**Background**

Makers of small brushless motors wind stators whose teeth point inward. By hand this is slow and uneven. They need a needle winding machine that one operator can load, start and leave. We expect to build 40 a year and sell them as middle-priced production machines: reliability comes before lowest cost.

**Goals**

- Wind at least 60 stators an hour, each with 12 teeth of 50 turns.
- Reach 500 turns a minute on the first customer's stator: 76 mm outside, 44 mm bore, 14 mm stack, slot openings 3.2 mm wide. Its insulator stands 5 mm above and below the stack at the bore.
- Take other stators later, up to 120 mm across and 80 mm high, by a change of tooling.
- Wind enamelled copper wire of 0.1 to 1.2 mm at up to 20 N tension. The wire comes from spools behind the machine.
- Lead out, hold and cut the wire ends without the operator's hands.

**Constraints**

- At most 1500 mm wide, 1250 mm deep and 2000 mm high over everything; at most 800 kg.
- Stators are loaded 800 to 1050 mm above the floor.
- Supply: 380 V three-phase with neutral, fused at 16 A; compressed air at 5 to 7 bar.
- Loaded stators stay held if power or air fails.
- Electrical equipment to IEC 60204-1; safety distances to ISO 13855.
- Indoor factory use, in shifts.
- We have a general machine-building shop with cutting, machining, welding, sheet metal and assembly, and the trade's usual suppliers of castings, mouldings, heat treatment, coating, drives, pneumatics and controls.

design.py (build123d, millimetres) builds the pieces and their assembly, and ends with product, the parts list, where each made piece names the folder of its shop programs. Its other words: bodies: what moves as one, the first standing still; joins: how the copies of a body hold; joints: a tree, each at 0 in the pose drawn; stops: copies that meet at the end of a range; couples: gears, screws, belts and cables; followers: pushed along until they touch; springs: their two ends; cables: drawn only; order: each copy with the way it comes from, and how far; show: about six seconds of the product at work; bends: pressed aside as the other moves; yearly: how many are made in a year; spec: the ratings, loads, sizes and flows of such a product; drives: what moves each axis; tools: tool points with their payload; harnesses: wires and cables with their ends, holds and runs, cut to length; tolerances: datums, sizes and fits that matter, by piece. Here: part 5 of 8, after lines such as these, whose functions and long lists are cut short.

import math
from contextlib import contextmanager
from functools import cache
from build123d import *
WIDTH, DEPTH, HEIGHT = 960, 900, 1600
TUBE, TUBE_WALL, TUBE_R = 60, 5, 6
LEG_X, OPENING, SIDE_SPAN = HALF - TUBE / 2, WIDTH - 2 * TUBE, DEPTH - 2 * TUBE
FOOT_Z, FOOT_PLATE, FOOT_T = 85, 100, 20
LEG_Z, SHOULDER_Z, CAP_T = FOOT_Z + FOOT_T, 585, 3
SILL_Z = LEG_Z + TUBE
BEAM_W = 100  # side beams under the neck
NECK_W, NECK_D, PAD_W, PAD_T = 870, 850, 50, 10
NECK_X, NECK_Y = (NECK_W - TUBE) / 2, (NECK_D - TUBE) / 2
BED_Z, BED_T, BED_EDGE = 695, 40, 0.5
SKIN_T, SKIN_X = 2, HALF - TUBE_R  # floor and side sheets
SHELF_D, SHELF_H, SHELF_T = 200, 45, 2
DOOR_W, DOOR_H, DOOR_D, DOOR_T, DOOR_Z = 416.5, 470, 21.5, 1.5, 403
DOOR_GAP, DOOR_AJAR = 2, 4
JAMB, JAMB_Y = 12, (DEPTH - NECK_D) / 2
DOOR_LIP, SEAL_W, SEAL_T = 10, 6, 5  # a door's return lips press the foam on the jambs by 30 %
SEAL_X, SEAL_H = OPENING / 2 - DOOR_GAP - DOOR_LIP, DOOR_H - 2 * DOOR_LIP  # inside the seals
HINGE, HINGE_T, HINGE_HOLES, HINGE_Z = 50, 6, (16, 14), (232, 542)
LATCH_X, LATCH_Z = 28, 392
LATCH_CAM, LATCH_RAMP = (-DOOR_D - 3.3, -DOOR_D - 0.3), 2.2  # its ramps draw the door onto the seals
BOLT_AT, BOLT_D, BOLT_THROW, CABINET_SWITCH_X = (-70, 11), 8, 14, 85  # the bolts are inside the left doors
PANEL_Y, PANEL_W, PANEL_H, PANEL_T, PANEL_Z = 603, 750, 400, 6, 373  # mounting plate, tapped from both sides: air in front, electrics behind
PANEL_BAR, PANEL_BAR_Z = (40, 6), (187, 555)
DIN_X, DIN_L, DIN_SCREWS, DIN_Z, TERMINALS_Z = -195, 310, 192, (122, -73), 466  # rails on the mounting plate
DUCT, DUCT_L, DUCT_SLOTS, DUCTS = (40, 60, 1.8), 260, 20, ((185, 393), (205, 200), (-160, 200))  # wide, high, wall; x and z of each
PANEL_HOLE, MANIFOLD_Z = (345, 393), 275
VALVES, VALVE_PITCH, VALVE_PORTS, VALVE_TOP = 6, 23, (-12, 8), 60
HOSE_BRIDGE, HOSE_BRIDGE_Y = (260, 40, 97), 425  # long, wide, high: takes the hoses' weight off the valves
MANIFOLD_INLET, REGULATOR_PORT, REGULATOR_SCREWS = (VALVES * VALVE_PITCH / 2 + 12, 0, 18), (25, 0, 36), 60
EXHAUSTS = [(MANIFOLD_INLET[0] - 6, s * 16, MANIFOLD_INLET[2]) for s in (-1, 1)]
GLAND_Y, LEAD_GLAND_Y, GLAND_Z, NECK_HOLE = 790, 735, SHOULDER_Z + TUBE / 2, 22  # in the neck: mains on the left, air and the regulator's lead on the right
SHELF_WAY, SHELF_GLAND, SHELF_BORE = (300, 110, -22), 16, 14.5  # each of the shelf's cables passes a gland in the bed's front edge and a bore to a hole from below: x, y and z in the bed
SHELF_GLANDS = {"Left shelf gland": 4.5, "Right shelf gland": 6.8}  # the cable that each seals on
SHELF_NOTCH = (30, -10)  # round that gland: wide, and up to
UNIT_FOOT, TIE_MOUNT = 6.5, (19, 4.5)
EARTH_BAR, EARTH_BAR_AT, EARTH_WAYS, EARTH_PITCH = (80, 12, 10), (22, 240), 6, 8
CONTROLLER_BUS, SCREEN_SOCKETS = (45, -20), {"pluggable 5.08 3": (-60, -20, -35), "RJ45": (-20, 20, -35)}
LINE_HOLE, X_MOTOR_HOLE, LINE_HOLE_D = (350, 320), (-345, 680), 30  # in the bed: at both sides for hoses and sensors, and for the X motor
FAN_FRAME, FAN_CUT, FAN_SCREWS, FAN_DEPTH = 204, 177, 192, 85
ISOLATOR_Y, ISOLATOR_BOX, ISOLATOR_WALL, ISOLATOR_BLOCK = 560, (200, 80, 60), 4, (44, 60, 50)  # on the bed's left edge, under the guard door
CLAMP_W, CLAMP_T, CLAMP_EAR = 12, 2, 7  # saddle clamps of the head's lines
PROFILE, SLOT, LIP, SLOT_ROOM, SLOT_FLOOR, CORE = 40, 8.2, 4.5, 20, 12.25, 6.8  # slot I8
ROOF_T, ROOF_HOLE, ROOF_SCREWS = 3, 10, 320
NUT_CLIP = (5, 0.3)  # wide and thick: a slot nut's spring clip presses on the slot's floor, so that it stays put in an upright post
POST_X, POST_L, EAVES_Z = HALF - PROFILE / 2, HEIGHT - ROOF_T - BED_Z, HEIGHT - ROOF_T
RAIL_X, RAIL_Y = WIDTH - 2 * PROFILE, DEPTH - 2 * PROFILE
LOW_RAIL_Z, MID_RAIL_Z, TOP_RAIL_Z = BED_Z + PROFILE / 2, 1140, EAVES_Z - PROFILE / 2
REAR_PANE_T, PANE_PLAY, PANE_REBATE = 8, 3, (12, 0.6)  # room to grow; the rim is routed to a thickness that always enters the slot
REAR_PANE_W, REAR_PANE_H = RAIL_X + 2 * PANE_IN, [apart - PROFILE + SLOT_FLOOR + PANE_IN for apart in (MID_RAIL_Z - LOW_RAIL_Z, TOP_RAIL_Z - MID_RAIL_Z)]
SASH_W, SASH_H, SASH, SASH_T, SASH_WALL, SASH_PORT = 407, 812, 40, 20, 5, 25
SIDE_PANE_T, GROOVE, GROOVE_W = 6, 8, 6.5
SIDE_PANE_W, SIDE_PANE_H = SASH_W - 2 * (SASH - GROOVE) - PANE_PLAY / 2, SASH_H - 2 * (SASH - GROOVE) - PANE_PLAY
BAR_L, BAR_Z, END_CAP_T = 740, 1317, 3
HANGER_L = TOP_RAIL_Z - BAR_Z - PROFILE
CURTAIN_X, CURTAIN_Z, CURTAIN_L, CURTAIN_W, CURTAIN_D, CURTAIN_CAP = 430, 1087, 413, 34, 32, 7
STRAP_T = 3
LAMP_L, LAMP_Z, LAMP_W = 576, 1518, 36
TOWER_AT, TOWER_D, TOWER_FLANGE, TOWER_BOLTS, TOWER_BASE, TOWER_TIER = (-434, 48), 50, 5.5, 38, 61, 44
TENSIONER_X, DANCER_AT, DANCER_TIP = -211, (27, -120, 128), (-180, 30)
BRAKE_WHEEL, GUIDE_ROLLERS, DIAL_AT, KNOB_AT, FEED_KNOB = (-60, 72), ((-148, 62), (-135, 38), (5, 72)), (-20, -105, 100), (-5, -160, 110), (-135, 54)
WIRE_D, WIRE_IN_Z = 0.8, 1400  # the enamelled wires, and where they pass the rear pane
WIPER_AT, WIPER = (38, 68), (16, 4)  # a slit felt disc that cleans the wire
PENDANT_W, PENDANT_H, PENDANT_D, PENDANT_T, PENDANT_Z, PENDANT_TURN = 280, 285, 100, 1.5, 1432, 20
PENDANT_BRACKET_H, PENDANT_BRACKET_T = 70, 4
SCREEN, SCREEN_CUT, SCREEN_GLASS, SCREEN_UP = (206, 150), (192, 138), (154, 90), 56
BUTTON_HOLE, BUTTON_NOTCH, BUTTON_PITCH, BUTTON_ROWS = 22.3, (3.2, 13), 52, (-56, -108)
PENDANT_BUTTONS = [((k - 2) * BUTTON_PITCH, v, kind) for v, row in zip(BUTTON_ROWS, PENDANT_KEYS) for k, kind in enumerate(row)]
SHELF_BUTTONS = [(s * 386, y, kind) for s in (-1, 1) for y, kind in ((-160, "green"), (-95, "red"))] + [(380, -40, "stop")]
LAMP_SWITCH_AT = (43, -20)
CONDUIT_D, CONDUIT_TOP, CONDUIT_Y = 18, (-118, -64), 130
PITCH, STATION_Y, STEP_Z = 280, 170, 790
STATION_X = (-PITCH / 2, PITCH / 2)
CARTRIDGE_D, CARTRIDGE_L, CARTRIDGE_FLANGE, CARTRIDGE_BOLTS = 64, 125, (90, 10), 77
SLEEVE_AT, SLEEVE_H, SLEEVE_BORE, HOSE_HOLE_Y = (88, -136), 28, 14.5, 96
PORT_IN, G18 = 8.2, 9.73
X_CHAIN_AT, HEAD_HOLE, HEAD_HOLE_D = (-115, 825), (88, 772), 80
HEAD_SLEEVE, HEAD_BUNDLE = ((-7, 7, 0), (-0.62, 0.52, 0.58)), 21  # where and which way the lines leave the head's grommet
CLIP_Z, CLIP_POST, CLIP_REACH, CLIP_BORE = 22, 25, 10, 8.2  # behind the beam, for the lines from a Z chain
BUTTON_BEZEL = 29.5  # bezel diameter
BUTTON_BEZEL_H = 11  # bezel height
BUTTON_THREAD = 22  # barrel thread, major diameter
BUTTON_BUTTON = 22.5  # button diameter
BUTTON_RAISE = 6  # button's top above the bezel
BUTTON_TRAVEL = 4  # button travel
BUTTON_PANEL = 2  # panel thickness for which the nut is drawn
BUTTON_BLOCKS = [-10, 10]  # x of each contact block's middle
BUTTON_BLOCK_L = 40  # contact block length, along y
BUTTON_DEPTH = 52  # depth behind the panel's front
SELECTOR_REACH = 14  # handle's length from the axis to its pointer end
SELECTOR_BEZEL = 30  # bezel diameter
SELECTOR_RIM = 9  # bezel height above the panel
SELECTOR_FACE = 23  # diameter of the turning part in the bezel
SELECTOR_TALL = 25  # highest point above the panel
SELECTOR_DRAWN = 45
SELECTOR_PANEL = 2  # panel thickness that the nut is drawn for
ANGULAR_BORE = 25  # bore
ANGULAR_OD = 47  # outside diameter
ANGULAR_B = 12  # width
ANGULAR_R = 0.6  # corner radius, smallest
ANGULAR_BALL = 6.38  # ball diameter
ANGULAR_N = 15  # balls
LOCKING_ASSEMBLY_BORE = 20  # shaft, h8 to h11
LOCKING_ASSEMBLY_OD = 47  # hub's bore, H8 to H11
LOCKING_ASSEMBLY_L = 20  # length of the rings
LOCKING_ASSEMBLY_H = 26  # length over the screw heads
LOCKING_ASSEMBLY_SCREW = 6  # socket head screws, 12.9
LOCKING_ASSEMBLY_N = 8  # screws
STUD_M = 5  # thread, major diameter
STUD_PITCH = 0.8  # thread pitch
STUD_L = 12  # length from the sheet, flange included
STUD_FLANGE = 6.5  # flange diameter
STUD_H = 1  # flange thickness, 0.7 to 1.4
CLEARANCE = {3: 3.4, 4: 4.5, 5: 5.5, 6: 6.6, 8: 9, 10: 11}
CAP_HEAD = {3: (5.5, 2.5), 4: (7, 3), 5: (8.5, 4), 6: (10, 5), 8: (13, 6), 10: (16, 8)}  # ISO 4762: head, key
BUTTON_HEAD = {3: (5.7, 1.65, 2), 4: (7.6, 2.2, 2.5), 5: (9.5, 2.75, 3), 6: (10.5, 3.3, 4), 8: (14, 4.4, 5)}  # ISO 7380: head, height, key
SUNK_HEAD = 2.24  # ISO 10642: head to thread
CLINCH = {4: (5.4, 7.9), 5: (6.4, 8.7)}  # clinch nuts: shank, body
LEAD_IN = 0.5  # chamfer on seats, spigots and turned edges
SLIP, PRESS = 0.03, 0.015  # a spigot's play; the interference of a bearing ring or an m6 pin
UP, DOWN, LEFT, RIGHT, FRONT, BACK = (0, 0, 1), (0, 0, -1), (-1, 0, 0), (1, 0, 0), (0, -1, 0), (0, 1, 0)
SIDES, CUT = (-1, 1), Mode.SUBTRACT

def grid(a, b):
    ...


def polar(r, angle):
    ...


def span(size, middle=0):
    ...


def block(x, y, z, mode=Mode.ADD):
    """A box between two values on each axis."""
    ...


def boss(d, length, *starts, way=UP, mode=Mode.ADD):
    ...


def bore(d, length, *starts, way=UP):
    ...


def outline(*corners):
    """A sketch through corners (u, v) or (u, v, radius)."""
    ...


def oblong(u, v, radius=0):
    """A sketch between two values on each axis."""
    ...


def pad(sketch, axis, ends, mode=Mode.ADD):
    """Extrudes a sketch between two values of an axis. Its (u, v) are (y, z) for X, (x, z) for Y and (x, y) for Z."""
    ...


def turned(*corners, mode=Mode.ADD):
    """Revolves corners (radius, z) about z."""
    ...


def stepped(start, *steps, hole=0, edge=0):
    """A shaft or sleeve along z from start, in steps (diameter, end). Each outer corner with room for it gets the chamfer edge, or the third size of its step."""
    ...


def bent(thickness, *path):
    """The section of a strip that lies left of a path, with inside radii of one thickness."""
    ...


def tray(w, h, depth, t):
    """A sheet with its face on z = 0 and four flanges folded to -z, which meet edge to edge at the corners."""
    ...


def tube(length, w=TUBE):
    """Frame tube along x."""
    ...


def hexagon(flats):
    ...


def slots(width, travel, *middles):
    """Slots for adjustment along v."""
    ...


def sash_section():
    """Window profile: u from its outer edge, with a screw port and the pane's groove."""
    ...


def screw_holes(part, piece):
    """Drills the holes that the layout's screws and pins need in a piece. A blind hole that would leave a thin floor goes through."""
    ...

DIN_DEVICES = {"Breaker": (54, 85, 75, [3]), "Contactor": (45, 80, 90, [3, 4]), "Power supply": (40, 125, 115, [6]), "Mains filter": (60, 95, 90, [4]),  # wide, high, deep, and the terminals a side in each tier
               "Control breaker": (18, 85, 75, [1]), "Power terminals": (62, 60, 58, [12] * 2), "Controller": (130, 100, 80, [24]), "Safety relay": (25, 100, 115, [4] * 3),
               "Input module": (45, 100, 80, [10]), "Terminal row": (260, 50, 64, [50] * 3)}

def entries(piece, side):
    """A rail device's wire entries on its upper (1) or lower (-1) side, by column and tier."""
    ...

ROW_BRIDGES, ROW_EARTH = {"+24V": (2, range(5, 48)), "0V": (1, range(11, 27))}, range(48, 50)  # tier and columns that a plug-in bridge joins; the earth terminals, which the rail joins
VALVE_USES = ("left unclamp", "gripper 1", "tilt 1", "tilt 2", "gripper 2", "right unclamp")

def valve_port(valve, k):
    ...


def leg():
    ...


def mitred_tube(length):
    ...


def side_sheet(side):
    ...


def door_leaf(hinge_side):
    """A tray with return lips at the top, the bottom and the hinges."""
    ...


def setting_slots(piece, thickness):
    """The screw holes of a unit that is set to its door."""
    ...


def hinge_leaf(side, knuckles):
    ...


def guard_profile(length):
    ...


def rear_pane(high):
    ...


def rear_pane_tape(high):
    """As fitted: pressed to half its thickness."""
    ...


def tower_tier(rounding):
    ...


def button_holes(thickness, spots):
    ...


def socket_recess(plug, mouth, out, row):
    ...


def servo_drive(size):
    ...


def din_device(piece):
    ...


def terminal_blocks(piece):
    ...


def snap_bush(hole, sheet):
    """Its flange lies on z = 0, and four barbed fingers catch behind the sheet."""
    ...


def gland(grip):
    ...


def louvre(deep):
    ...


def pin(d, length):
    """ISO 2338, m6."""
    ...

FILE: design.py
# ======== Pieces
# ---- Fasteners

def make_cap_screw(d, length):
    head, key = CAP_HEAD[d]
    with BuildPart() as part:
        stepped(-length, (d, 0), (head, d))
        pad(hexagon(key), "Z", (0.45 * d, d), CUT)
    return part.part


def make_button_screw(d, length):
    head, high, key = BUTTON_HEAD[d]
    with BuildPart() as part:
        turned((0, -length), (d / 2, -length), (d / 2, 0), (head / 2, 0), (head / 2, 0.15 * high), (0.33 * head, high, 0.5 * high), (0, high))
        pad(hexagon(key), "Z", (0.35 * high, high), CUT)
    return part.part


def make_sunk_screw(d, length):
    with BuildPart() as part:
        head = SUNK_HEAD * d / 2
        turned((0, -length), (d / 2, -length), (d / 2, d / 2 - head), (head, 0), (0, 0))
        pad(hexagon(2 * d / 3), "Z", (-0.45 * d, 0), CUT)
    return part.part


def make_earth_screw(d, length):
    with BuildPart() as part:
        stepped(-length, (d, 0), (11.4, 1))
        pad(hexagon(8), "Z", (0, 5.4))
    return part.part


def make_nut(d, flats, high):
    with BuildPart() as part:
        pad(hexagon(flats), "Z", (0, high))
        bore(d, high)
    return part.part


def make_dowel(d, length):
    with BuildPart() as part:
        pin(d, length)
    return part.part


def make_diamond_pin(d, length):
    """Its head bears on two lands only, toward y."""
    land, foot = d / 8, length // 2 + 1
    with BuildPart() as part:
        stepped(0, (d + PRESS, foot), (d - PRESS, length), edge=d / 10)
        for s in SIDES:
            pad(outline((s * land, -d / 2), (s * 3 * land, 0), (s * land, d / 2), (s * d, d / 2), (s * d, -d / 2)), "Z", (foot, length), CUT)
    return part.part


def make_set_screw(d, length):
    with BuildPart() as part:
        boss(d, length, way=DOWN)
        pad(hexagon(d / 2), "Z", (-d / 2, 0), CUT)
    return part.part


def make_slot_nut(d):
    half = [(3.9, 1.2), (3.9, 0), (6.75, 0), (6.75, -4), (4.35, -6.4)]  # slot nut I8
    leaf = [(4, -6.3), (10, LIP - SLOT_FLOOR), (12, LIP - SLOT_FLOOR), (14, -7.1)]  # its spring clip, as fitted
    with BuildPart() as part:
        pad(outline(*half, *[(-u, v) for u, v in half[::-1]]), "X", (-8, 14))
        bore(d, 8, (0, 0, -6.4))
        pad(outline(*leaf, *[(u, v + NUT_CLIP[1]) for u, v in leaf[::-1]]), "Y", span(NUT_CLIP[0]))
    return part.part


# ---- Units as sold

def make_button_barrel():
    with BuildPart() as barrel:
        with Locations((0, 0, BUTTON_BEZEL_H / 2)):
            Cylinder(BUTTON_BEZEL / 2, BUTTON_BEZEL_H)
        chamfer(barrel.edges().sort_by(Axis.Z)[-1], 2.2)
        with Locations((0, 0, -9)):
            Cylinder(BUTTON_THREAD / 2, 18)
        with Locations((0, 0, 1)):
            Cylinder(BUTTON_BUTTON / 2 + 0.15, 20, align=(Align.CENTER, Align.CENTER, Align.MIN), mode=Mode.SUBTRACT)
        with Locations((0, BUTTON_THREAD / 2, -0.8)):
            Box(3, 2.4, 1.6)  # key for the notch in the panel
    return barrel.part


def make_button_button():
    with BuildPart() as button:
        with Locations((0, 0, 1.2 + BUTTON_TRAVEL)):
            Cylinder(BUTTON_BUTTON / 2, BUTTON_BEZEL_H + BUTTON_RAISE - 1.2 - BUTTON_TRAVEL, align=(Align.CENTER, Align.CENTER, Align.MIN))
        fillet(button.edges().sort_by(Axis.Z)[-1], 0.8)
    return button.part


def make_button_nut():
    with BuildPart() as nut:
        with BuildSketch(Plane.XY.offset(-BUTTON_PANEL)):
            Circle(14)
            with PolarLocations(14, 12):
                Circle(1, mode=Mode.SUBTRACT)  # grips for the ring spanner
            Circle(BUTTON_THREAD / 2 + 0.05, mode=Mode.SUBTRACT)
        extrude(amount=-5)
    return nut.part


def make_button_blocks():
    with BuildPart() as blocks:
        with BuildSketch(Plane.XY.offset(-14)):
            RectangleRounded(30, BUTTON_BLOCK_L, 2)  # collar that clips on the barrel
        extrude(amount=-10)
        with Locations((0, 0, -14)):
            Cylinder(BUTTON_THREAD / 2 + 0.05, 8, mode=Mode.SUBTRACT)
        with Locations(*[(x, 0, -12 - BUTTON_DEPTH / 2) for x in BUTTON_BLOCKS]):
            Box(9.6, BUTTON_BLOCK_L - 2, BUTTON_DEPTH - 24)
        with Locations(*[(x, s * (BUTTON_BLOCK_L / 2 - 6), -BUTTON_DEPTH) for x in BUTTON_BLOCKS for s in (-1, 1)]):
            Cylinder(3.3, 8, mode=Mode.SUBTRACT)  # terminal screws
        with Locations(*[(x, s * (BUTTON_BLOCK_L / 2 - 6), -BUTTON_DEPTH + 3) for x in BUTTON_BLOCKS for s in (-1, 1)]):
            Cylinder(2.8, 2.4)
            Box(6, 0.8, 1.2, align=(Align.CENTER, Align.CENTER, Align.MAX), mode=Mode.SUBTRACT)
    return blocks.part


def make_selector_head():
    with BuildPart() as head:
        with Locations((0, 0, SELECTOR_RIM / 2)):
            Cylinder(SELECTOR_BEZEL / 2, SELECTOR_RIM)
        chamfer(head.edges().group_by(Axis.Z)[-1], 1.5)
        with Locations((0, 0, -8)):
            Cylinder(11, 16)  # M22 barrel through the panel
        with Locations((0, 11.5, -0.4 * SELECTOR_PANEL)):
            Box(3, 2.4, 0.8 * SELECTOR_PANEL)  # lug that sits in the hole's notch
        with Locations((0, 0, SELECTOR_RIM / 2 + 1)):
            Cylinder(SELECTOR_FACE / 2 + 0.15, SELECTOR_RIM - 2, mode=Mode.SUBTRACT)  # pocket for the turning part
        with Locations((0, 0, -9)):
            Cylinder(8, 14, mode=Mode.SUBTRACT)
    return head.part


def make_selector_handle():
    with BuildPart() as handle:
        with Locations((0, 0, SELECTOR_RIM / 2 + 1.25)):
            Cylinder(SELECTOR_FACE / 2, SELECTOR_RIM - 1.5)
        with BuildSketch(Plane.XY.offset(SELECTOR_RIM + 0.3)):
            with Locations((0, (SELECTOR_REACH - 13) / 2)):
                RectangleRounded(8, SELECTOR_REACH + 13, 3.5)
        extrude(amount=SELECTOR_TALL - SELECTOR_RIM - 0.3, taper=3)
        fillet(handle.edges().group_by(Axis.Z)[-1], 0.8)
        with Locations((0, SELECTOR_REACH / 2 + 1, SELECTOR_TALL)):
            Box(1.6, SELECTOR_REACH - 5, 1, mode=Mode.SUBTRACT)  # white pointer line
    return handle.part.rotate(Axis.Z, SELECTOR_DRAWN)


def make_angular_outer_ring():
    mean = (ANGULAR_BORE + ANGULAR_OD) / 4
    with BuildPart() as ring:
        with BuildSketch(Plane.XZ):  # a high shoulder at the back, relieved at the front
            Polygon((mean + 0.2 * ANGULAR_BALL, 0), (ANGULAR_OD / 2, 0), (ANGULAR_OD / 2, ANGULAR_B), (mean + 0.47 * ANGULAR_BALL, ANGULAR_B), (mean + 0.47 * ANGULAR_BALL, ANGULAR_B / 2), (mean + 0.2 * ANGULAR_BALL, ANGULAR_B / 2), align=None)
            with Locations((mean, ANGULAR_B / 2)):
                Circle(0.52 * ANGULAR_BALL, mode=Mode.SUBTRACT)
        revolve(axis=Axis.Z)
        chamfer(ring.edges().filter_by(GeomType.CIRCLE).group_by(SortBy.RADIUS)[-1], ANGULAR_R)
    return ring.part


def make_angular_inner_ring():
    mean = (ANGULAR_BORE + ANGULAR_OD) / 4
    with BuildPart() as ring:
        with BuildSketch(Plane.XZ):
            Polygon((ANGULAR_BORE / 2, 0), (mean - 0.3 * ANGULAR_BALL, 0), (mean - 0.3 * ANGULAR_BALL, ANGULAR_B), (ANGULAR_BORE / 2, ANGULAR_B), align=None)
            with Locations((mean, ANGULAR_B / 2)):  # the cage
                Rectangle(0.24 * ANGULAR_BALL, 0.86 * ANGULAR_B)
        revolve(axis=Axis.Z)
        chamfer(ring.edges().filter_by(GeomType.CIRCLE).group_by(SortBy.RADIUS)[0], ANGULAR_R)
        with Locations((0, 0, ANGULAR_B / 2)):
            with PolarLocations(mean, ANGULAR_N):
                Sphere(ANGULAR_BALL / 2)
    return ring.part


def make_locking_assembly_rings():
    low, mid = (Align.CENTER, Align.CENTER, Align.MIN), (LOCKING_ASSEMBLY_BORE + LOCKING_ASSEMBLY_OD) / 4
    with BuildPart() as rings:
        Cylinder(LOCKING_ASSEMBLY_OD / 2, LOCKING_ASSEMBLY_L, align=low)
        Cylinder(LOCKING_ASSEMBLY_BORE / 2, LOCKING_ASSEMBLY_L, align=low, mode=Mode.SUBTRACT)
        with BuildSketch(Plane.XZ):  # the thrust rings stand proud of the slit rings
            with Locations((LOCKING_ASSEMBLY_OD / 2, 0), (LOCKING_ASSEMBLY_OD / 2, LOCKING_ASSEMBLY_L), (LOCKING_ASSEMBLY_BORE / 2, 0), (LOCKING_ASSEMBLY_BORE / 2, LOCKING_ASSEMBLY_L)):
                Rectangle(4, 3)
        revolve(axis=Axis.Z, mode=Mode.SUBTRACT)
        with Locations((0, 0, LOCKING_ASSEMBLY_L)):
            with PolarLocations(mid, LOCKING_ASSEMBLY_N):
                Cylinder(0.75 * LOCKING_ASSEMBLY_SCREW, LOCKING_ASSEMBLY_SCREW, align=low)
        with BuildSketch(Plane.XY.offset(LOCKING_ASSEMBLY_H)):
            with PolarLocations(mid, LOCKING_ASSEMBLY_N):
                RegularPolygon(0.42 * LOCKING_ASSEMBLY_SCREW, 6, major_radius=False)
        extrude(amount=-0.55 * LOCKING_ASSEMBLY_SCREW, mode=Mode.SUBTRACT)
    return rings.part


def make_weld_stud():
    up = (Align.CENTER, Align.CENTER, Align.MIN)
    with BuildPart() as stud:
        Cylinder(STUD_FLANGE / 2, STUD_H, align=up)
        chamfer(stud.edges().group_by(Axis.Z)[-1], 0.25 * STUD_H)
        Cylinder(STUD_M / 2 - 0.33 * STUD_PITCH, 2, align=up)  # plain neck, where the rolled thread runs out
        with Locations((0, 0, 2)):
            Cylinder(STUD_M / 2, STUD_L - 2, align=up)  # the thread, at its major diameter
        chamfer(stud.edges().group_by(Axis.Z)[-1], 0.6 * STUD_PITCH)
    return stud.part


# ---- Base frame, cabinet and doors

def make_left_leg():
    with BuildPart() as part:
        leg()
        screw_holes(part, "Left leg")
    return part.part


def make_right_leg():
    with BuildPart() as part:
        leg()
        screw_holes(part, "Right leg")
    return part.part


def make_foot_plate():
    with BuildPart() as part:
        pad(oblong(*[(TUBE / 2 - FOOT_PLATE, TUBE / 2)] * 2, TUBE_R), "Z", (0, FOOT_T))
        screw_holes(part, "Foot plate")
    return part.part


def make_leg_cap():
    with BuildPart() as part:
        pad(oblong(span(TUBE), span(TUBE), TUBE_R), "Z", (0, CAP_T))
    return part.part


def make_bottom_cross_rail():
    with BuildPart() as part:
        tube(OPENING)
        screw_holes(part, "Bottom cross rail")
    return part.part


def make_bottom_side_rail():
    with BuildPart() as part:
        tube(SIDE_SPAN)
        screw_holes(part, "Bottom side rail")
    return part.part


def make_side_beam():
    with BuildPart() as part:
        tube(SIDE_SPAN, BEAM_W)
        screw_holes(part, "Side beam")
    return part.part


def make_left_neck_tube():
    with BuildPart() as part:
        mitred_tube(NECK_D)
        screw_holes(part, "Left neck tube")
    return part.part


def make_right_neck_tube():
    with BuildPart() as part:
        mitred_tube(NECK_D)
        screw_holes(part, "Right neck tube")
    return part.part


def make_neck_cross_tube():
    with BuildPart() as part:
        mitred_tube(NECK_W)
        screw_holes(part, "Neck cross tube")
    return part.part


def make_cross_pad():
    with BuildPart() as part:
        block(span(2 * NECK_X - PAD_W), span(PAD_W), (0, PAD_T))
    return part.part


def make_side_pad():
    with BuildPart() as part:
        block(span(PAD_W), span(2 * NECK_Y + PAD_W), (0, PAD_T))
        screw_holes(part, "Side pad")
    return part.part


def make_panel_bar():
    with BuildPart() as part:
        block(span(WIDTH - 2 * BEAM_W), (-PANEL_BAR[1], 0), span(PANEL_BAR[0]))
        screw_holes(part, "Panel bar")
    return part.part


def make_hose_bridge():
    with BuildPart() as part:
        long, wide, high = HOSE_BRIDGE
        pad(bent(SKIN_T, (long / 2, 0), (long / 2, high), (-long / 2, high), (-long / 2, 0)), "Y", span(wide))
    return part.part


def make_door_sill():
    with BuildPart() as part:
        block(span(OPENING - 2 * JAMB - 1), span(JAMB), (0, JAMB))
    return part.part


def make_door_jamb():
    with BuildPart() as part:
        block(span(JAMB), span(JAMB), (0, SHOULDER_Z - SILL_Z - 1))
    return part.part


def make_long_door_seal():
    with BuildPart() as part:
        block(span(2 * (SEAL_X + SEAL_W)), (-SEAL_T, 0), span(SEAL_W))
    return part.part


def make_short_door_seal():
    with BuildPart() as part:
        block(span(SEAL_W), (-SEAL_T, 0), span(SEAL_H))
    return part.part


def make_middle_door_seal():
    with BuildPart() as part:
        block((0, SEAL_T - 1), span(SEAL_W), span(SEAL_H + 2 * SEAL_W))
    return part.part


def make_floor_sheet():
    with BuildPart() as part:
        block(span(OPENING - 1), span(DEPTH - 2 * (JAMB_Y + JAMB) - 1), (0, SKIN_T))
        block(span(2 * LEG_X), span(SIDE_SPAN - 1), (0, SKIN_T))
    return part.part


def make_left_side_sheet():
    with BuildPart() as part:
        side_sheet(-1)
        screw_holes(part, "Left side sheet")
    return part.part


def make_right_side_sheet():
    with BuildPart() as part:
        side_sheet(1)
        screw_holes(part, "Right side sheet")
    return part.part


def make_bed():
    with BuildPart() as part:
        block(span(WIDTH), (0, DEPTH), (-BED_T, 0))
        chamfer(part.edges().filter_by(Plane.XY), BED_EDGE)
        pad(oblong(span(WIDTH), (0, DEPTH), 3), "Z", (-BED_T, 0), Mode.INTERSECT)
        bore(CARTRIDGE_D + 2, BED_T, *[(x, STATION_Y, 0) for x in STATION_X], way=DOWN)
        bore(20, BED_T, *[(x + SLEEVE_AT[0], HOSE_HOLE_Y, 0) for x in STATION_X], way=DOWN)  # air hoses
        bore(LINE_HOLE_D, BED_T, (*X_MOTOR_HOLE, 0), *[(s * LINE_HOLE[0], LINE_HOLE[1], 0) for s in SIDES], way=DOWN)
        bore(HEAD_HOLE_D, BED_T, (*HEAD_HOLE, 0), way=DOWN)  # cables of the head
        x, y, z = SHELF_WAY
        bore(SHELF_BORE, y, *[(s * x, 0, z) for s in SIDES], way=BACK)
        screw_holes(part, "Bed")
    return part.part


def make_shelf():
    with BuildPart() as part:
        tray(WIDTH, SHELF_D, SHELF_H, SHELF_T)
        button_holes(SHELF_T, [(x, y + SHELF_D / 2) for x, y, _ in SHELF_BUTTONS])
        bore(12.2, SHELF_T, (LAMP_SWITCH_AT[0], LAMP_SWITCH_AT[1] + SHELF_D / 2, 0), way=DOWN)
        for s in SIDES:
            pad(oblong(span(SHELF_NOTCH[0], s * SHELF_WAY[0]), (-2 * SHELF_H, SHELF_NOTCH[1]), 6), "Y", (SHELF_D / 2 - SHELF_T, SHELF_D / 2), CUT)
        screw_holes(part, "Shelf")
    return part.part


def make_left_door():
    with BuildPart() as part:
        door_leaf(-1)
        screw_holes(part, "Left door")
    return part.part


def make_right_door():
    with BuildPart() as part:
        door_leaf(1)
        bore(BUTTON_HOLE, DOOR_T, (LATCH_X - OPENING / 2 + DOOR_GAP + DOOR_W / 2, LATCH_Z - DOOR_Z, 0), way=DOWN)
        screw_holes(part, "Right door")
    return part.part


def make_mounting_plate():
    with BuildPart() as part:
        pad(oblong(span(PANEL_W), span(PANEL_H), 3), "Z", (-PANEL_T, 0))
        bore(LINE_HOLE_D, PANEL_T, (-PANEL_HOLE[0], PANEL_HOLE[1] - PANEL_Z, 0), way=DOWN)
        screw_holes(part, "Mounting plate")
    return part.part


def make_levelling_foot():
    with BuildPart() as part:
        turned((0, 0), (35, 0), (35, 5), (13, 18), (10, 18), (10, 26), (8, 26), (8, 135), (0, 135))
        pad(hexagon(24), "Z", (26, 35))
    return part.part


def make_clinch_nut(d):
    shank, body = CLINCH[d]
    with BuildPart() as part:
        stepped(-0.9, (shank, 0), (body, 2), hole=d)
    return part.part


def make_earth_nut():
    with BuildPart() as part:
        stepped(0, (11.8, 1))
        pad(hexagon(8), "Z", (0, 5))
        bore(STUD_M, 5)
    return part.part


def make_hinge_frame_leaf():
    with BuildPart() as part:
        hinge_leaf(-1, [(-HINGE / 2, -9), (9, HINGE / 2)])
        boss(5, HINGE, (0, 0, -HINGE / 2))
    return part.part


def make_hinge_door_leaf():
    with BuildPart() as part:
        hinge_leaf(1, [(-8.9, 8.9)])
        bore(5.1, HINGE, (0, 0, -HINGE / 2))
    return part.part


def make_door_catch():
    with BuildPart() as part:
        block(span(40), (JAMB_Y, 52), (0, 6))
        block(span(14), (DOOR_T, 52), (4, 22))
        setting_slots("Door catch", 6)
    return part.part


def make_cabinet_switch():
    with BuildPart() as part:
        pad(oblong(span(30), (25, 75), 2), "Z", (0, 16))
        boss(12, 11, (0, 14, 8), way=BACK)
        boss(8, 14, (0, DOOR_T, 8), way=BACK)  # plunger, as the shut door presses it in
        setting_slots("Cabinet switch", 16)
    return part.part


def make_latch_plate():
    with BuildPart() as part:
        pad(oblong(span(28), (-50, 32), 13), "Z", (0, 7))
        fillet(part.edges().group_by(Axis.Z)[-1], 3)
        boss(22, 20, way=DOWN)
        boss(16, 10, (0, -35, 0))  # key cylinder
        block(span(1.5), span(9, -35), (6, 10), CUT)
        bore(10.1, 27, (0, 0, -20))
    return part.part


def make_latch_handle():
    with BuildPart() as part:
        stepped(LATCH_CAM[1], (10, 7), (22, 16))
        pad(outline((-10, -30, 5), (22, 0, 6), (-10, 30, 5)), "Z", (16, 28))
        block(span(7), span(7), (LATCH_CAM[0] - 2, LATCH_CAM[1]))
    return part.part


def make_latch_nut():
    with BuildPart() as part:
        pad(hexagon(27), "Z", (-5, 0))
        bore(22, 5, way=DOWN)
    return part.part


def make_latch_cam():
    with BuildPart() as part:
        pad(oblong(span(18), (-42, 9), 6), "Z", LATCH_CAM)
        block(span(7), span(7), LATCH_CAM, CUT)
        for s in SIDES:
            pad(outline((s * 3, LATCH_CAM[1]), (s * 9, LATCH_CAM[1]), (s * 9, LATCH_CAM[1] - LATCH_RAMP)), "Y", (-42, -12), CUT)
    return part.part


def make_bolt_housing():
    with BuildPart() as part:
        pad(outline((-12, DOOR_T - BOLT_AT[1]), (12, DOOR_T - BOLT_AT[1]), (12, -7), (7, -7), (7, 6, 5), (-7, 6, 5), (-7, -7), (-12, -7)), "Z", (0, 60))
        bore(BOLT_D + 0.2, 60)
        pad(slots(5.1, BOLT_THROW, (0, 45 - BOLT_THROW / 2)), "Y", (0, 7), CUT)
    return part.part


def make_door_bolt():
    with BuildPart() as part:
        stepped(0, (BOLT_D, 65), edge=1)
        boss(5, 16, (0, 0, 45), way=BACK)
        boss(12, 8, (0, 16, 45), way=BACK)
    return part.part


# ---- Guard

def make_front_left_post():
    with BuildPart() as part:
        guard_profile(POST_L)
        screw_holes(part, "Front left post")
    return part.part


def make_front_right_post():
    with BuildPart() as part:
        guard_profile(POST_L)
        screw_holes(part, "Front right post")
    return part.part


def make_rear_left_post():
    with BuildPart() as part:
        guard_profile(POST_L)
        screw_holes(part, "Rear left post")
    return part.part


def make_rear_right_post():
    with BuildPart() as part:
        guard_profile(POST_L)
        screw_holes(part, "Rear right post")
    return part.part


def make_cross_rail():
    with BuildPart() as part:
        guard_profile(RAIL_X)
        screw_holes(part, "Cross rail")
    return part.part


def make_roof_rail():
    with BuildPart() as part:
        guard_profile(RAIL_X)
        screw_holes(part, "Roof rail")
    return part.part


def make_side_sill():
    with BuildPart() as part:
        guard_profile(RAIL_Y)
        screw_holes(part, "Side sill")
    return part.part


def make_side_top_rail():
    with BuildPart() as part:
        guard_profile(RAIL_Y)
        screw_holes(part, "Side top rail")
    return part.part


def make_hanger():
    with BuildPart() as part:
        guard_profile(HANGER_L)
        screw_holes(part, "Hanger")
    return part.part


def make_tensioner_bar():
    with BuildPart() as part:
        guard_profile(BAR_L)
        screw_holes(part, "Tensioner bar")
    return part.part


def make_roof():
    with BuildPart() as part:
        pad(oblong(span(WIDTH), (0, DEPTH), 3), "Z", (0, ROOF_T))
        bore(ROOF_HOLE, ROOF_T, (*TOWER_AT, 0))
        screw_holes(part, "Roof")
    return part.part


def make_lower_rear_pane():
    with BuildPart() as part:
        rear_pane(REAR_PANE_H[0])
    return part.part


def make_lower_rear_pane_tape():
    with BuildPart() as part:
        rear_pane_tape(REAR_PANE_H[0])
    return part.part


def make_upper_rear_pane():
    with BuildPart() as part:
        rear_pane(REAR_PANE_H[1])
        up = WIRE_IN_Z - MID_RAIL_Z - PROFILE / 2 + SLOT_FLOOR
        bore(6.1, REAR_PANE_T, *[(TENSIONER_X + DANCER_AT[0] + k * PITCH, -REAR_PANE_T / 2, up) for k in range(2)], way=BACK)
    return part.part


def make_upper_rear_pane_tape():
    with BuildPart() as part:
        rear_pane_tape(REAR_PANE_H[1])
    return part.part


def make_side_pane():
    with BuildPart() as part:
        block(span(SIDE_PANE_W), span(SIDE_PANE_T), span(SIDE_PANE_H))
    return part.part


def make_side_pane_tape():
    with BuildPart() as part:
        block(span(SIDE_PANE_W), span(SEAL_W), (SIDE_PANE_H / 2, SIDE_PANE_H / 2 + PANE_PLAY))  # as fitted
    return part.part


def make_window_rail():
    with BuildPart() as part:
        pad(sash_section(), "Z", span(SASH_W - 2 * SASH))
        screw_holes(part, "Window rail")
    return part.part


def make_door_rail():
    with BuildPart() as part:
        pad(sash_section(), "Z", span(SASH_W - 2 * SASH))
        screw_holes(part, "Door rail")
    return part.part


def make_window_stile():
    with BuildPart() as part:
        pad(sash_section(), "Z", span(SASH_H))
        screw_holes(part, "Window stile")
    return part.part


def make_hinge_stile():
    with BuildPart() as part:
        pad(sash_section(), "Z", span(SASH_H))
        screw_holes(part, "Hinge stile")
    return part.part


def make_handle_stile():
    with BuildPart() as part:
        pad(sash_section(), "Z", span(SASH_H))
        screw_holes(part, "Handle stile")
    return part.part


def make_window_strap():
    with BuildPart() as part:
        pad(oblong(span(24), span(54), 3), "Y", (-STRAP_T, 0))
        screw_holes(part, "Window strap")
    return part.part


def make_curtain_strap():
    with BuildPart() as part:
        post = RAIL_X / 2 - CURTAIN_X
        pad(bent(STRAP_T, (-CURTAIN_W / 2, 0), (post, 0), (post, 35)), "Z", span(28))
        screw_holes(part, "Curtain strap")
    return part.part


def make_lamp_bracket():
    with BuildPart() as part:
        top = EAVES_Z - PROFILE - LAMP_Z
        pad(bent(STRAP_T, (32, top), (0, top), (0, -12)), "Y", span(30))
        screw_holes(part, "Lamp bracket")
    return part.part


def make_corner_bracket():
    with BuildPart() as part:
        pad(outline((0, 0), (PROFILE, 0), (PROFILE, 5), (5, PROFILE), (0, PROFILE)), "Y", span(28))
        block((5, PROFILE), span(22), (5, PROFILE), CUT)
        screw_holes(part, "Corner bracket")
    return part.part


def make_slot_cover(length):
    with BuildPart() as part:
        leg = SLOT / 2 - 0.05
        half = [(leg, 0.6), (leg + 1, 0), (leg, 0), (leg, -LIP), (leg + 0.5, -LIP), (leg - 0.2, -LIP - 2), (leg - 0.8, -LIP - 2), (leg - 0.8, -0.3)]
        pad(outline(*half, *[(-u, v) for u, v in half[::-1]]), "X", span(length))
    return part.part


def make_end_cap():
    with BuildPart() as part:
        pad(oblong(span(PROFILE), span(PROFILE), 3), "Z", (0, END_CAP_T))
        screw_holes(part, "End cap")
    return part.part


def make_door_switch():
    with BuildPart() as part:
        pad(outline((0, -12), (6, -12), (6, 55), (-PROFILE / 2, 55), (-PROFILE / 2, 28), (0, 28)), "X", span(48))
        screw_holes(part, "Door switch")
    return part.part


def make_door_magnet():
    with BuildPart() as part:
        pad(oblong(span(14), span(36), 2), "Y", (0, 13))
        screw_holes(part, "Door magnet")
    return part.part


def make_door_handle():
    with BuildPart() as part:
        pad(outline((0, -65), (-3, -65), (-3, -48), (-36, -44, 10), (-36, 44, 10), (-3, 48), (-3, 65), (0, 65), (0, 38), (-27, 35, 5), (-27, -35, 5), (0, -38)), "X", span(16))
        screw_holes(part, "Door handle")
    return part.part


def make_curtain_bar():
    with BuildPart() as part:
        pad(oblong(span(CURTAIN_W), (-CURTAIN_D, 0), 4), "Z", span(CURTAIN_L - 2 * CURTAIN_CAP))
        block((-CURTAIN_W / 2, 2 - CURTAIN_W / 2), span(14, -CURTAIN_D / 2), span(CURTAIN_L), CUT)
        screw_holes(part, "Curtain bar")
    return part.part


def make_curtain_window():
    with BuildPart() as part:
        block((-CURTAIN_W / 2, 2 - CURTAIN_W / 2), span(14, -CURTAIN_D / 2), span(CURTAIN_L - 2 * CURTAIN_CAP))
    return part.part


def make_curtain_cap():
    with BuildPart() as part:
        pad(oblong(span(CURTAIN_W), (-CURTAIN_D, 0), 4), "Z", span(CURTAIN_CAP))
    return part.part


def make_lamp_housing():
    with BuildPart() as part:
        pad(oblong(span(LAMP_W), span(LAMP_W), 3), "X", span(LAMP_L))
        screw_holes(part, "Lamp housing")
    return part.part


def make_lamp_tube():
    with BuildPart() as part:
        pad(outline((-14, -LAMP_W / 2), (-14, -28, 9), (14, -28, 9), (14, -LAMP_W / 2)), "X", span(LAMP_L - 20))
    return part.part


def make_tower_base():
    with BuildPart() as part:
        turned((7, 0), (TOWER_D / 2, 0), (TOWER_D / 2, TOWER_FLANGE), (12, TOWER_FLANGE), (12, 22), (TOWER_D / 2, 28, 3), (TOWER_D / 2, TOWER_BASE), (7, TOWER_BASE))
        screw_holes(part, "Tower base")
    return part.part


def make_tower_green_tier():
    with BuildPart() as part:
        tower_tier(1)
    return part.part


def make_tower_amber_tier():
    with BuildPart() as part:
        tower_tier(1)
    return part.part


def make_tower_red_tier():
    with BuildPart() as part:
        tower_tier(7)
    return part.part


# ---- Wire tensioners

def make_tensioner():
    with BuildPart() as part:
        block(span(74), span(PROFILE), (0, 12))
        block(span(26), span(PROFILE), (12, 28))
        pad(oblong((-160, 20), (28, 150), 10), "X", span(40))
        bore(8.06, 20, (20, *DANCER_AT[1:]), way=LEFT)
        for start, way in ((DIAL_AT, LEFT), (KNOB_AT, FRONT), ((20, *BRAKE_WHEEL), RIGHT)):
            boss(6, 8, start, way=way)
        boss(10, 18, (-20, *FEED_KNOB), way=LEFT)  # knob of the pre-tension
        boss(4, 14, *[(20, y, z) for y, z in GUIDE_ROLLERS], way=RIGHT)
        boss(7, 2, *[(34, y, z) for y, z in GUIDE_ROLLERS], way=RIGHT)
        pad(oblong((10, WIPER_AT[0] + 10), span(20, WIPER_AT[1]), 8), "X", (14, DANCER_AT[0] - WIPER[1]))
        boss(4, 18, (20, *WIPER_AT), way=RIGHT)
        boss(WIPER[0], 4, (DANCER_AT[0] + WIPER[1], *WIPER_AT), way=RIGHT)  # thumb nut on the wiper
        screw_holes(part, "Tensioner")
    return part.part


def make_tensioner_dial():
    with BuildPart() as part:
        boss(56, 5, DIAL_AT, way=LEFT)
        boss(40, 22, DIAL_AT, way=LEFT)
        bore(6, 8, DIAL_AT, way=LEFT)
    return part.part


def make_tensioner_knob():
    with BuildPart() as part:
        boss(14, 10, KNOB_AT, way=FRONT)
        bore(6, 8, KNOB_AT, way=FRONT)
    return part.part


def make_tensioner_wheel():
    with BuildPart() as part:
        for d, start, wide in ((56, 20, 4), (48, 24, 6), (56, 30, 4)):
            boss(d, wide, (start, *BRAKE_WHEEL), way=RIGHT)
        bore(6, 8, (20, *BRAKE_WHEEL), way=RIGHT)
    return part.part


def make_tensioner_roller():
    with BuildPart() as part:
        revolve(outline((-7, 2.03), (7, 2.03), (7, 5), (4, 5), (4, 10), (3, 10), (0, 7), (-3, 10), (-4, 10), (-4, 5), (-7, 5)), Axis.X)
    return part.part


def make_felt_wiper():
    with BuildPart() as part:
        stepped(-WIPER[1], (WIPER[0], -0.25), (7, 0.25), WIPER, hole=4)
    return part.part


def make_dancer_arm():
    with BuildPart() as part:
        boss(8, 19, (-7, 0, 0), way=LEFT)
        boss(16, 19, (-7, 0, 0), way=RIGHT)
        boss(3, math.hypot(*DANCER_TIP), (9.5, 0, 0), way=(0, *DANCER_TIP))
        boss(9, 5, (7, *DANCER_TIP), way=RIGHT)
        boss(4, 14, (-7, *DANCER_TIP), way=RIGHT)
    return part.part


def make_eyelet():
    with BuildPart() as part:
        turned((1.5, -6), (3, -6), (3, 0), (5, 0), (5, 3, 1), (1.5, 3, 1.5))
    return part.part

# ---- Pendant and operating devices

def make_pendant_box():
    with BuildPart() as part:
        tray(PENDANT_W, PENDANT_H, PENDANT_D, PENDANT_T)
        block(span(SCREEN_CUT[0]), span(SCREEN_CUT[1], SCREEN_UP), (-PENDANT_T, 0), CUT)
        button_holes(PENDANT_T, [(u, v) for u, v, _ in PENDANT_BUTTONS])
        bore(20.3, PENDANT_T, (CONDUIT_TOP[0], -PENDANT_H / 2, CONDUIT_TOP[1]), way=BACK)
        screw_holes(part, "Pendant box")
    return part.part


def make_pendant_back():
    with BuildPart() as part:
        tray(PENDANT_W - 2 * PENDANT_T - 0.6, PENDANT_H - 2 * PENDANT_T, 18, PENDANT_T)
        screw_holes(part, "Pendant back")
    return part.part


def make_pendant_bracket():
    with BuildPart() as part:
        pad(bent(PENDANT_BRACKET_T, polar(60, 90 - PENDANT_TURN), (0, 0), (7 - PROFILE, 0)), "Z", span(PENDANT_BRACKET_H))
        screw_holes(part, "Pendant bracket")
    return part.part


def make_screen_housing():
    with BuildPart() as part:
        pad(oblong(*map(span, SCREEN), 4), "Z", (0, 6))
        block(span(SCREEN_CUT[0] - 1), span(SCREEN_CUT[1] - 1), (-35, 0))
        block(*map(span, SCREEN_GLASS), (4, 6), CUT)
        for plug, mouth in SCREEN_SOCKETS.items():
            socket_recess(plug, mouth, DOWN, RIGHT)
        screw_holes(part, "Screen housing")
    return part.part


def make_screen_glass():
    with BuildPart() as part:
        block(*map(span, SCREEN_GLASS), (4, 5.5))
    return part.part


def make_screen_clamp():
    with BuildPart() as part:
        edge = SCREEN_CUT[0] / 2
        pad(bent(2, (edge - 18, -37), (edge + 5, -37), (edge + 5, -PENDANT_T)), "Y", span(100))
        screw_holes(part, "Screen clamp")
    return part.part


def make_legend_plate():
    with BuildPart() as part:
        pad(oblong(span(30), (-15, 30), 2), "Z", (-1, 0))
        block(span(26), (17, 28), (0, 1))
        button_holes(1, [(0, 0)])
    return part.part


def make_stop_disc():
    with BuildPart() as part:
        stepped(-1, (60, 0), hole=BUTTON_HOLE)
    return part.part


def make_stop_barrel():
    with BuildPart() as part:
        turned((0, -16), (11, -16), (11, 0), (14.75, 0), (14.75, 10, 2), (11.5, 10), (11.5, 4), (0, 4))  # 22 device
    return part.part


def make_stop_contacts():
    with BuildPart() as part:
        stepped(-15, (28, 0), hole=22)
        block(span(30), span(40), (-45, -15))
    return part.part


def make_stop_knob():
    with BuildPart() as part:
        turned((0, 4), (11.5, 4), (11.5, 16), (17, 18), (17, 34, 4), (0, 35))
    return part.part


def make_lamp_switch():
    with BuildPart() as part:
        turned((0, -22), (6, -22), (6, 0), (9, 0), (9, 6), (5, 8), (5, 16, 3), (0, 16))
    return part.part


def make_lamp_switch_nut():
    with BuildPart() as part:
        pad(hexagon(16), "Z", (-3, 0))
        bore(12, 3, way=DOWN)
    return part.part


def make_conduit_gland():
    with BuildPart() as part:
        stepped(-10, (20, 0), (26, 24), hole=15)
        pad(hexagon(30), "Z", (0, 7))
        bore(CONDUIT_D + 0.4, 16, (0, 0, 8))
    return part.part


def make_conduit_gland_nut():
    with BuildPart() as part:
        pad(hexagon(26), "Z", (-4, 0))
        bore(20, 4, way=DOWN)
    return part.part


# ---- Electrics and air in the cabinet

def make_large_servo_drive():
    with BuildPart() as part:
        servo_drive("Large")
        screw_holes(part, "Large servo drive")
    return part.part


def make_small_servo_drive():
    with BuildPart() as part:
        servo_drive("Small")
        screw_holes(part, "Small servo drive")
    return part.part


def make_din_rail():
    with BuildPart() as part:
        half = [(13.5, 0), (13.5, 6.5), (17.5, 6.5), (17.5, 7.5), (12.5, 7.5), (12.5, 1)]
        pad(outline(*half, *[(-u, v) for u, v in half[::-1]]), "X", span(DIN_L))
        screw_holes(part, "DIN rail")
    return part.part


def make_wiring_duct():
    with BuildPart() as part:
        wide, high, wall = DUCT
        half = [(wide / 2 - u, v) for u, v in ((0, 0), (0, high - 9), (1.6, high - 8), (1.6, high - 5), (1, high - 5), (1, high - 1.5), (3, high - 1.5), (3, high - 9), (wall, high - 10), (wall, wall))]
        pad(outline(*half, *[(-u, v) for u, v in half[::-1]]), "X", span(DUCT_L))
        with Locations((0, 0, high / 2 + 7)), GridLocations(DUCT_SLOTS, 0, DUCT_L // DUCT_SLOTS, 1):
            Box(12, wide, high, mode=CUT)
        screw_holes(part, "Wiring duct")
    return part.part


def make_duct_lid():
    with BuildPart() as part:
        wide, high, _ = DUCT
        half = [(wide / 2 - u, high - v) for u, v in ((0, 0), (0, 7), (1, 7), (1.6, 5), (1, 5), (1, 1.5))]
        pad(outline(*half, *[(-u, v) for u, v in half[::-1]]), "X", span(DUCT_L))
    return part.part


def make_grommet(hole, bundle):
    with BuildPart() as part:
        crest, lip = hole / 2 + 0.04, bundle / 2
        ribs = [corner for z in (-12, -9, -6) for corner in ((crest - 0.6, z), (crest, z + 2), (crest, z + 3))]
        turned((hole / 2 - 2, -12), *ribs, (crest, 0), (hole / 2 + 2, 0), (hole / 2 + 2, 2), (lip + 1, 5), (lip, 5), (lip, 3.5), (hole / 2 - 2, 0))
    return part.part


def make_head_grommet():
    with BuildPart() as part:
        spot, way = HEAD_SLEEVE[0], Vector(HEAD_SLEEVE[1]).normalized()
        stepped(-10, (HEAD_HOLE_D + 0.08, 0, LEAD_IN), (HEAD_HOLE_D + 10, 3, 1))
        bore(HEAD_HOLE_D - 8, 10, way=DOWN)
        boss(HEAD_BUNDLE + 5, 32, Vector(spot) - way * 16, way=way)  # the sleeve leans with the lines
        bore(HEAD_BUNDLE, 40, Vector(spot) - way * 20, way=way)
    return part.part


def make_saddle_clamp(bundle):
    with BuildPart() as part:
        radius, ear = bundle / 2 + CLAMP_T, bundle / 2 + CLAMP_EAR
        block(span(CLAMP_W), span(2 * ear + 9), (0, CLAMP_T))
        pad(outline((-radius, 0), (radius, 0), (radius, 2 * radius, radius - 0.5), (-radius, 2 * radius, radius - 0.5)), "X", span(CLAMP_W))
        bore(bundle + 0.5, CLAMP_W, (-CLAMP_W / 2, 0, radius), way=RIGHT)
        bore(CLEARANCE[4], CLAMP_T, *[(0, s * ear, 0) for s in SIDES])
    return part.part


def make_panel_bush():
    with BuildPart() as part:
        snap_bush(LINE_HOLE_D, PANEL_T)
    return part.part


def make_neck_bush():
    with BuildPart() as part:
        snap_bush(NECK_HOLE, TUBE_WALL)
    return part.part


def make_roof_bush():
    with BuildPart() as part:
        snap_bush(ROOF_HOLE, ROOF_T)
    return part.part


def make_cable_gland():
    with BuildPart() as part:
        gland(10.8)
    return part.part


def make_lead_gland():
    with BuildPart() as part:
        gland(4.7)
    return part.part


def make_hose_gland():
    with BuildPart() as part:
        gland(8.2)
    return part.part


def make_shelf_gland(piece):
    with BuildPart() as part:
        stepped(-8, (SHELF_GLAND, 0), (16.1, 10), (18, 23, 2.5))
        pad(hexagon(19), "Z", (0, 5.5))
        pad(hexagon(19), "Z", (10, 17))
        bore(11, 18, (0, 0, -8))
        bore(SHELF_GLANDS[piece], 23)
    return part.part


def make_tie_mount():
    with BuildPart() as part:
        side, high = TIE_MOUNT
        pad(oblong(span(side), span(side), 2), "Z", (0, 1.5))
        block(span(9), span(6), (0, high))
        block(span(5), span(6), (1.5, high - 1.2), CUT)
    return part.part


def make_standoff():
    with BuildPart() as part:
        pad(hexagon(7), "Z", (0, CLIP_POST))
        boss(4, 6, way=DOWN)
        bore(4, 8, (0, 0, CLIP_POST), way=DOWN)
    return part.part


def make_cable_clip():
    with BuildPart() as part:
        middle = (CLIP_REACH, -4.5, CLIP_BORE / 2 + 1)
        pad(outline((CLIP_REACH, 4.5), (-4.5, 4.5, 4), (-4.5, -4.5, 4), (CLIP_REACH, -4.5)), "Z", (0, 2))
        boss(CLIP_BORE + 2, 9, middle, way=BACK)
        bore(CLIP_BORE, 9, middle, way=BACK)
        bore(CLEARANCE[4], 2)
    return part.part


def make_breaker():
    with BuildPart() as part:
        din_device("Breaker")
        pad(outline((-2, 74), (6, 74), (12, 84), (7, 86)), "X", span(46))  # toggle
    return part.part


def make_control_breaker():
    with BuildPart() as part:
        din_device("Control breaker")
        pad(outline((-2, 74), (6, 74), (12, 84), (7, 86)), "X", span(10))  # toggle
    return part.part


def make_mains_filter():
    with BuildPart() as part:
        din_device("Mains filter")
        screw_holes(part, "Mains filter")
    return part.part


def make_contactor():
    with BuildPart() as part:
        din_device("Contactor")
        deep = DIN_DEVICES["Contactor"][2]
        block(span(16), span(12), (deep - 4, deep), CUT)
        block(span(10), span(6), (deep - 4, deep - 1))  # armature
    return part.part


def make_power_supply():
    with BuildPart() as part:
        din_device("Power supply")
        wide, high, *_ = DIN_DEVICES["Power supply"]
        with Locations(*[(0, 0, z) for z in range(20, 70, 7)]):
            Box(wide - 12, high, 3, mode=CUT)  # vents
    return part.part


def make_controller():
    with BuildPart() as part:
        din_device("Controller")
        deep = DIN_DEVICES["Controller"][2]
        block(span(110), (14, 20), (deep - 1, deep), CUT)  # row of state lamps
        for x in CONTROLLER_BUS:
            socket_recess("RJ45", (x, 0, deep), UP, RIGHT)
    return part.part


def make_input_module():
    with BuildPart() as part:
        din_device("Input module")
    return part.part


def make_safety_relay():
    with BuildPart() as part:
        din_device("Safety relay")
    return part.part


def make_terminal_row():
    with BuildPart() as part:
        terminal_blocks("Terminal row")
        spots, deep = entries("Terminal row", 1), DIN_DEVICES["Terminal row"][2]
        for y, (tier, columns) in zip(span(12), ROW_BRIDGES.values()):
            block((spots[columns[0], tier][0] - 2, spots[columns[-1], tier][0] + 2), span(3, y), (deep - 3, deep + 1))  # the plug-in bridges
    return part.part


def make_power_terminals():
    with BuildPart() as part:
        terminal_blocks("Power terminals")
    return part.part


def make_earth_bar():
    with BuildPart() as part:
        long, wide, high = EARTH_BAR
        ways = [(k - (EARTH_WAYS - 1) / 2) * EARTH_PITCH for k in range(EARTH_WAYS)]
        block(span(long), span(wide), (0, 5))
        block(span(long - 26), span(wide), (0, high))
        bore(4.5, wide, *[(x, wide / 2, high / 2) for x in ways], way=FRONT)
        boss(6.5, 3, *[(x, 0, high) for x in ways])  # terminal screws
        block(span(long), span(1), (high + 1.8, high + 3), CUT)
        screw_holes(part, "Earth bar")
    return part.part


def make_valve_manifold():
    with BuildPart() as part:
        block(span(VALVES * VALVE_PITCH + 52), span(50), (0, UNIT_FOOT))
        block(span(VALVES * VALVE_PITCH + 12), span(50), (0, 28))
        for valve, use in enumerate(VALVE_USES):
            ports = [valve_port(valve, k) for k in range(2)]
            x = ports[0][0]
            pad(outline((-25, 28), (60, 28), (60, 50, 3), (34, 50), (34, VALVE_TOP - 4), (-25, VALVE_TOP - 4, 2)), "X", span(18, x))  # spool housing, and both coils at one end
            boss(5, 1.5, (x, 26, VALVE_TOP - 4))  # manual override
            boss(11, 4, *ports, way=DOWN)
            bore(4 if use.startswith("tilt") else 6, 14, *ports, way=DOWN)
        boss(14, 6, MANIFOLD_INLET, way=LEFT)
        bore(8, VALVES * VALVE_PITCH, MANIFOLD_INLET, *EXHAUSTS, way=LEFT)  # galleries
        bore(G18, 8, *EXHAUSTS, way=LEFT)
        socket_recess("D-sub 15", (6 - MANIFOLD_INLET[0], 0, MANIFOLD_INLET[2] + 2), LEFT, BACK)
        screw_holes(part, "Valve manifold")
    return part.part


def make_silencer():
    with BuildPart() as part:
        turned((2.5, -6), (G18 / 2, -6), (G18 / 2, 0), (5.5, 0), (5.5, 4), (4, 18, 1), (0, 18), (0, 15), (2.5, 15))
        pad(hexagon(12), "Z", (0, 4))
        bore(5, 4)
    return part.part


def make_filter_regulator():
    with BuildPart() as part:
        block(span(76), span(24), (0, UNIT_FOOT))
        block(span(42), span(42), (0, 52))
        boss(36, 83, (0, 0, 31), way=FRONT)  # bowl
        boss(30, 70, (0, 0, 31), way=BACK)  # knob
        boss(38, 22, (0, 0, 52))  # gauge
        boss(15, 2 * REGULATOR_PORT[0], REGULATOR_PORT, way=LEFT)  # push-in ports 8
        bore(8, 2 * REGULATOR_PORT[0], REGULATOR_PORT, way=LEFT)
        boss(9, 95, (0, 0, 31), way=FRONT)  # drain
        screw_holes(part, "Filter regulator")
    return part.part


def make_filter_fan():
    with BuildPart() as part:
        louvre(FAN_DEPTH)
        boss(64, 40, (0, 0, -FAN_DEPTH))  # motor and impeller
        with PolarLocations(57, 5), Locations(Pos(0, 0, 20 - FAN_DEPTH) * Rot(40, 0, 0)):
            Box(57, 44, 1.5)
        screw_holes(part, "Filter fan")
    return part.part


def make_outlet_filter():
    with BuildPart() as part:
        louvre(20)
        screw_holes(part, "Outlet filter")
    return part.part


def make_isolator_front():
    with BuildPart() as part:
        long, high, _ = ISOLATOR_BOX
        pad(oblong(span(long), span(high), 6), "Z", (0, ISOLATOR_WALL))
        pad(oblong(span(64), span(64), 5), "Z", (0, 8))
        boss(7, ISOLATOR_WALL + 1.5, *[(x, y, 0) for x, y in grid(long - 14, high - 14)])  # the lid's captive screws
        bore(8.1, 8)
    return part.part
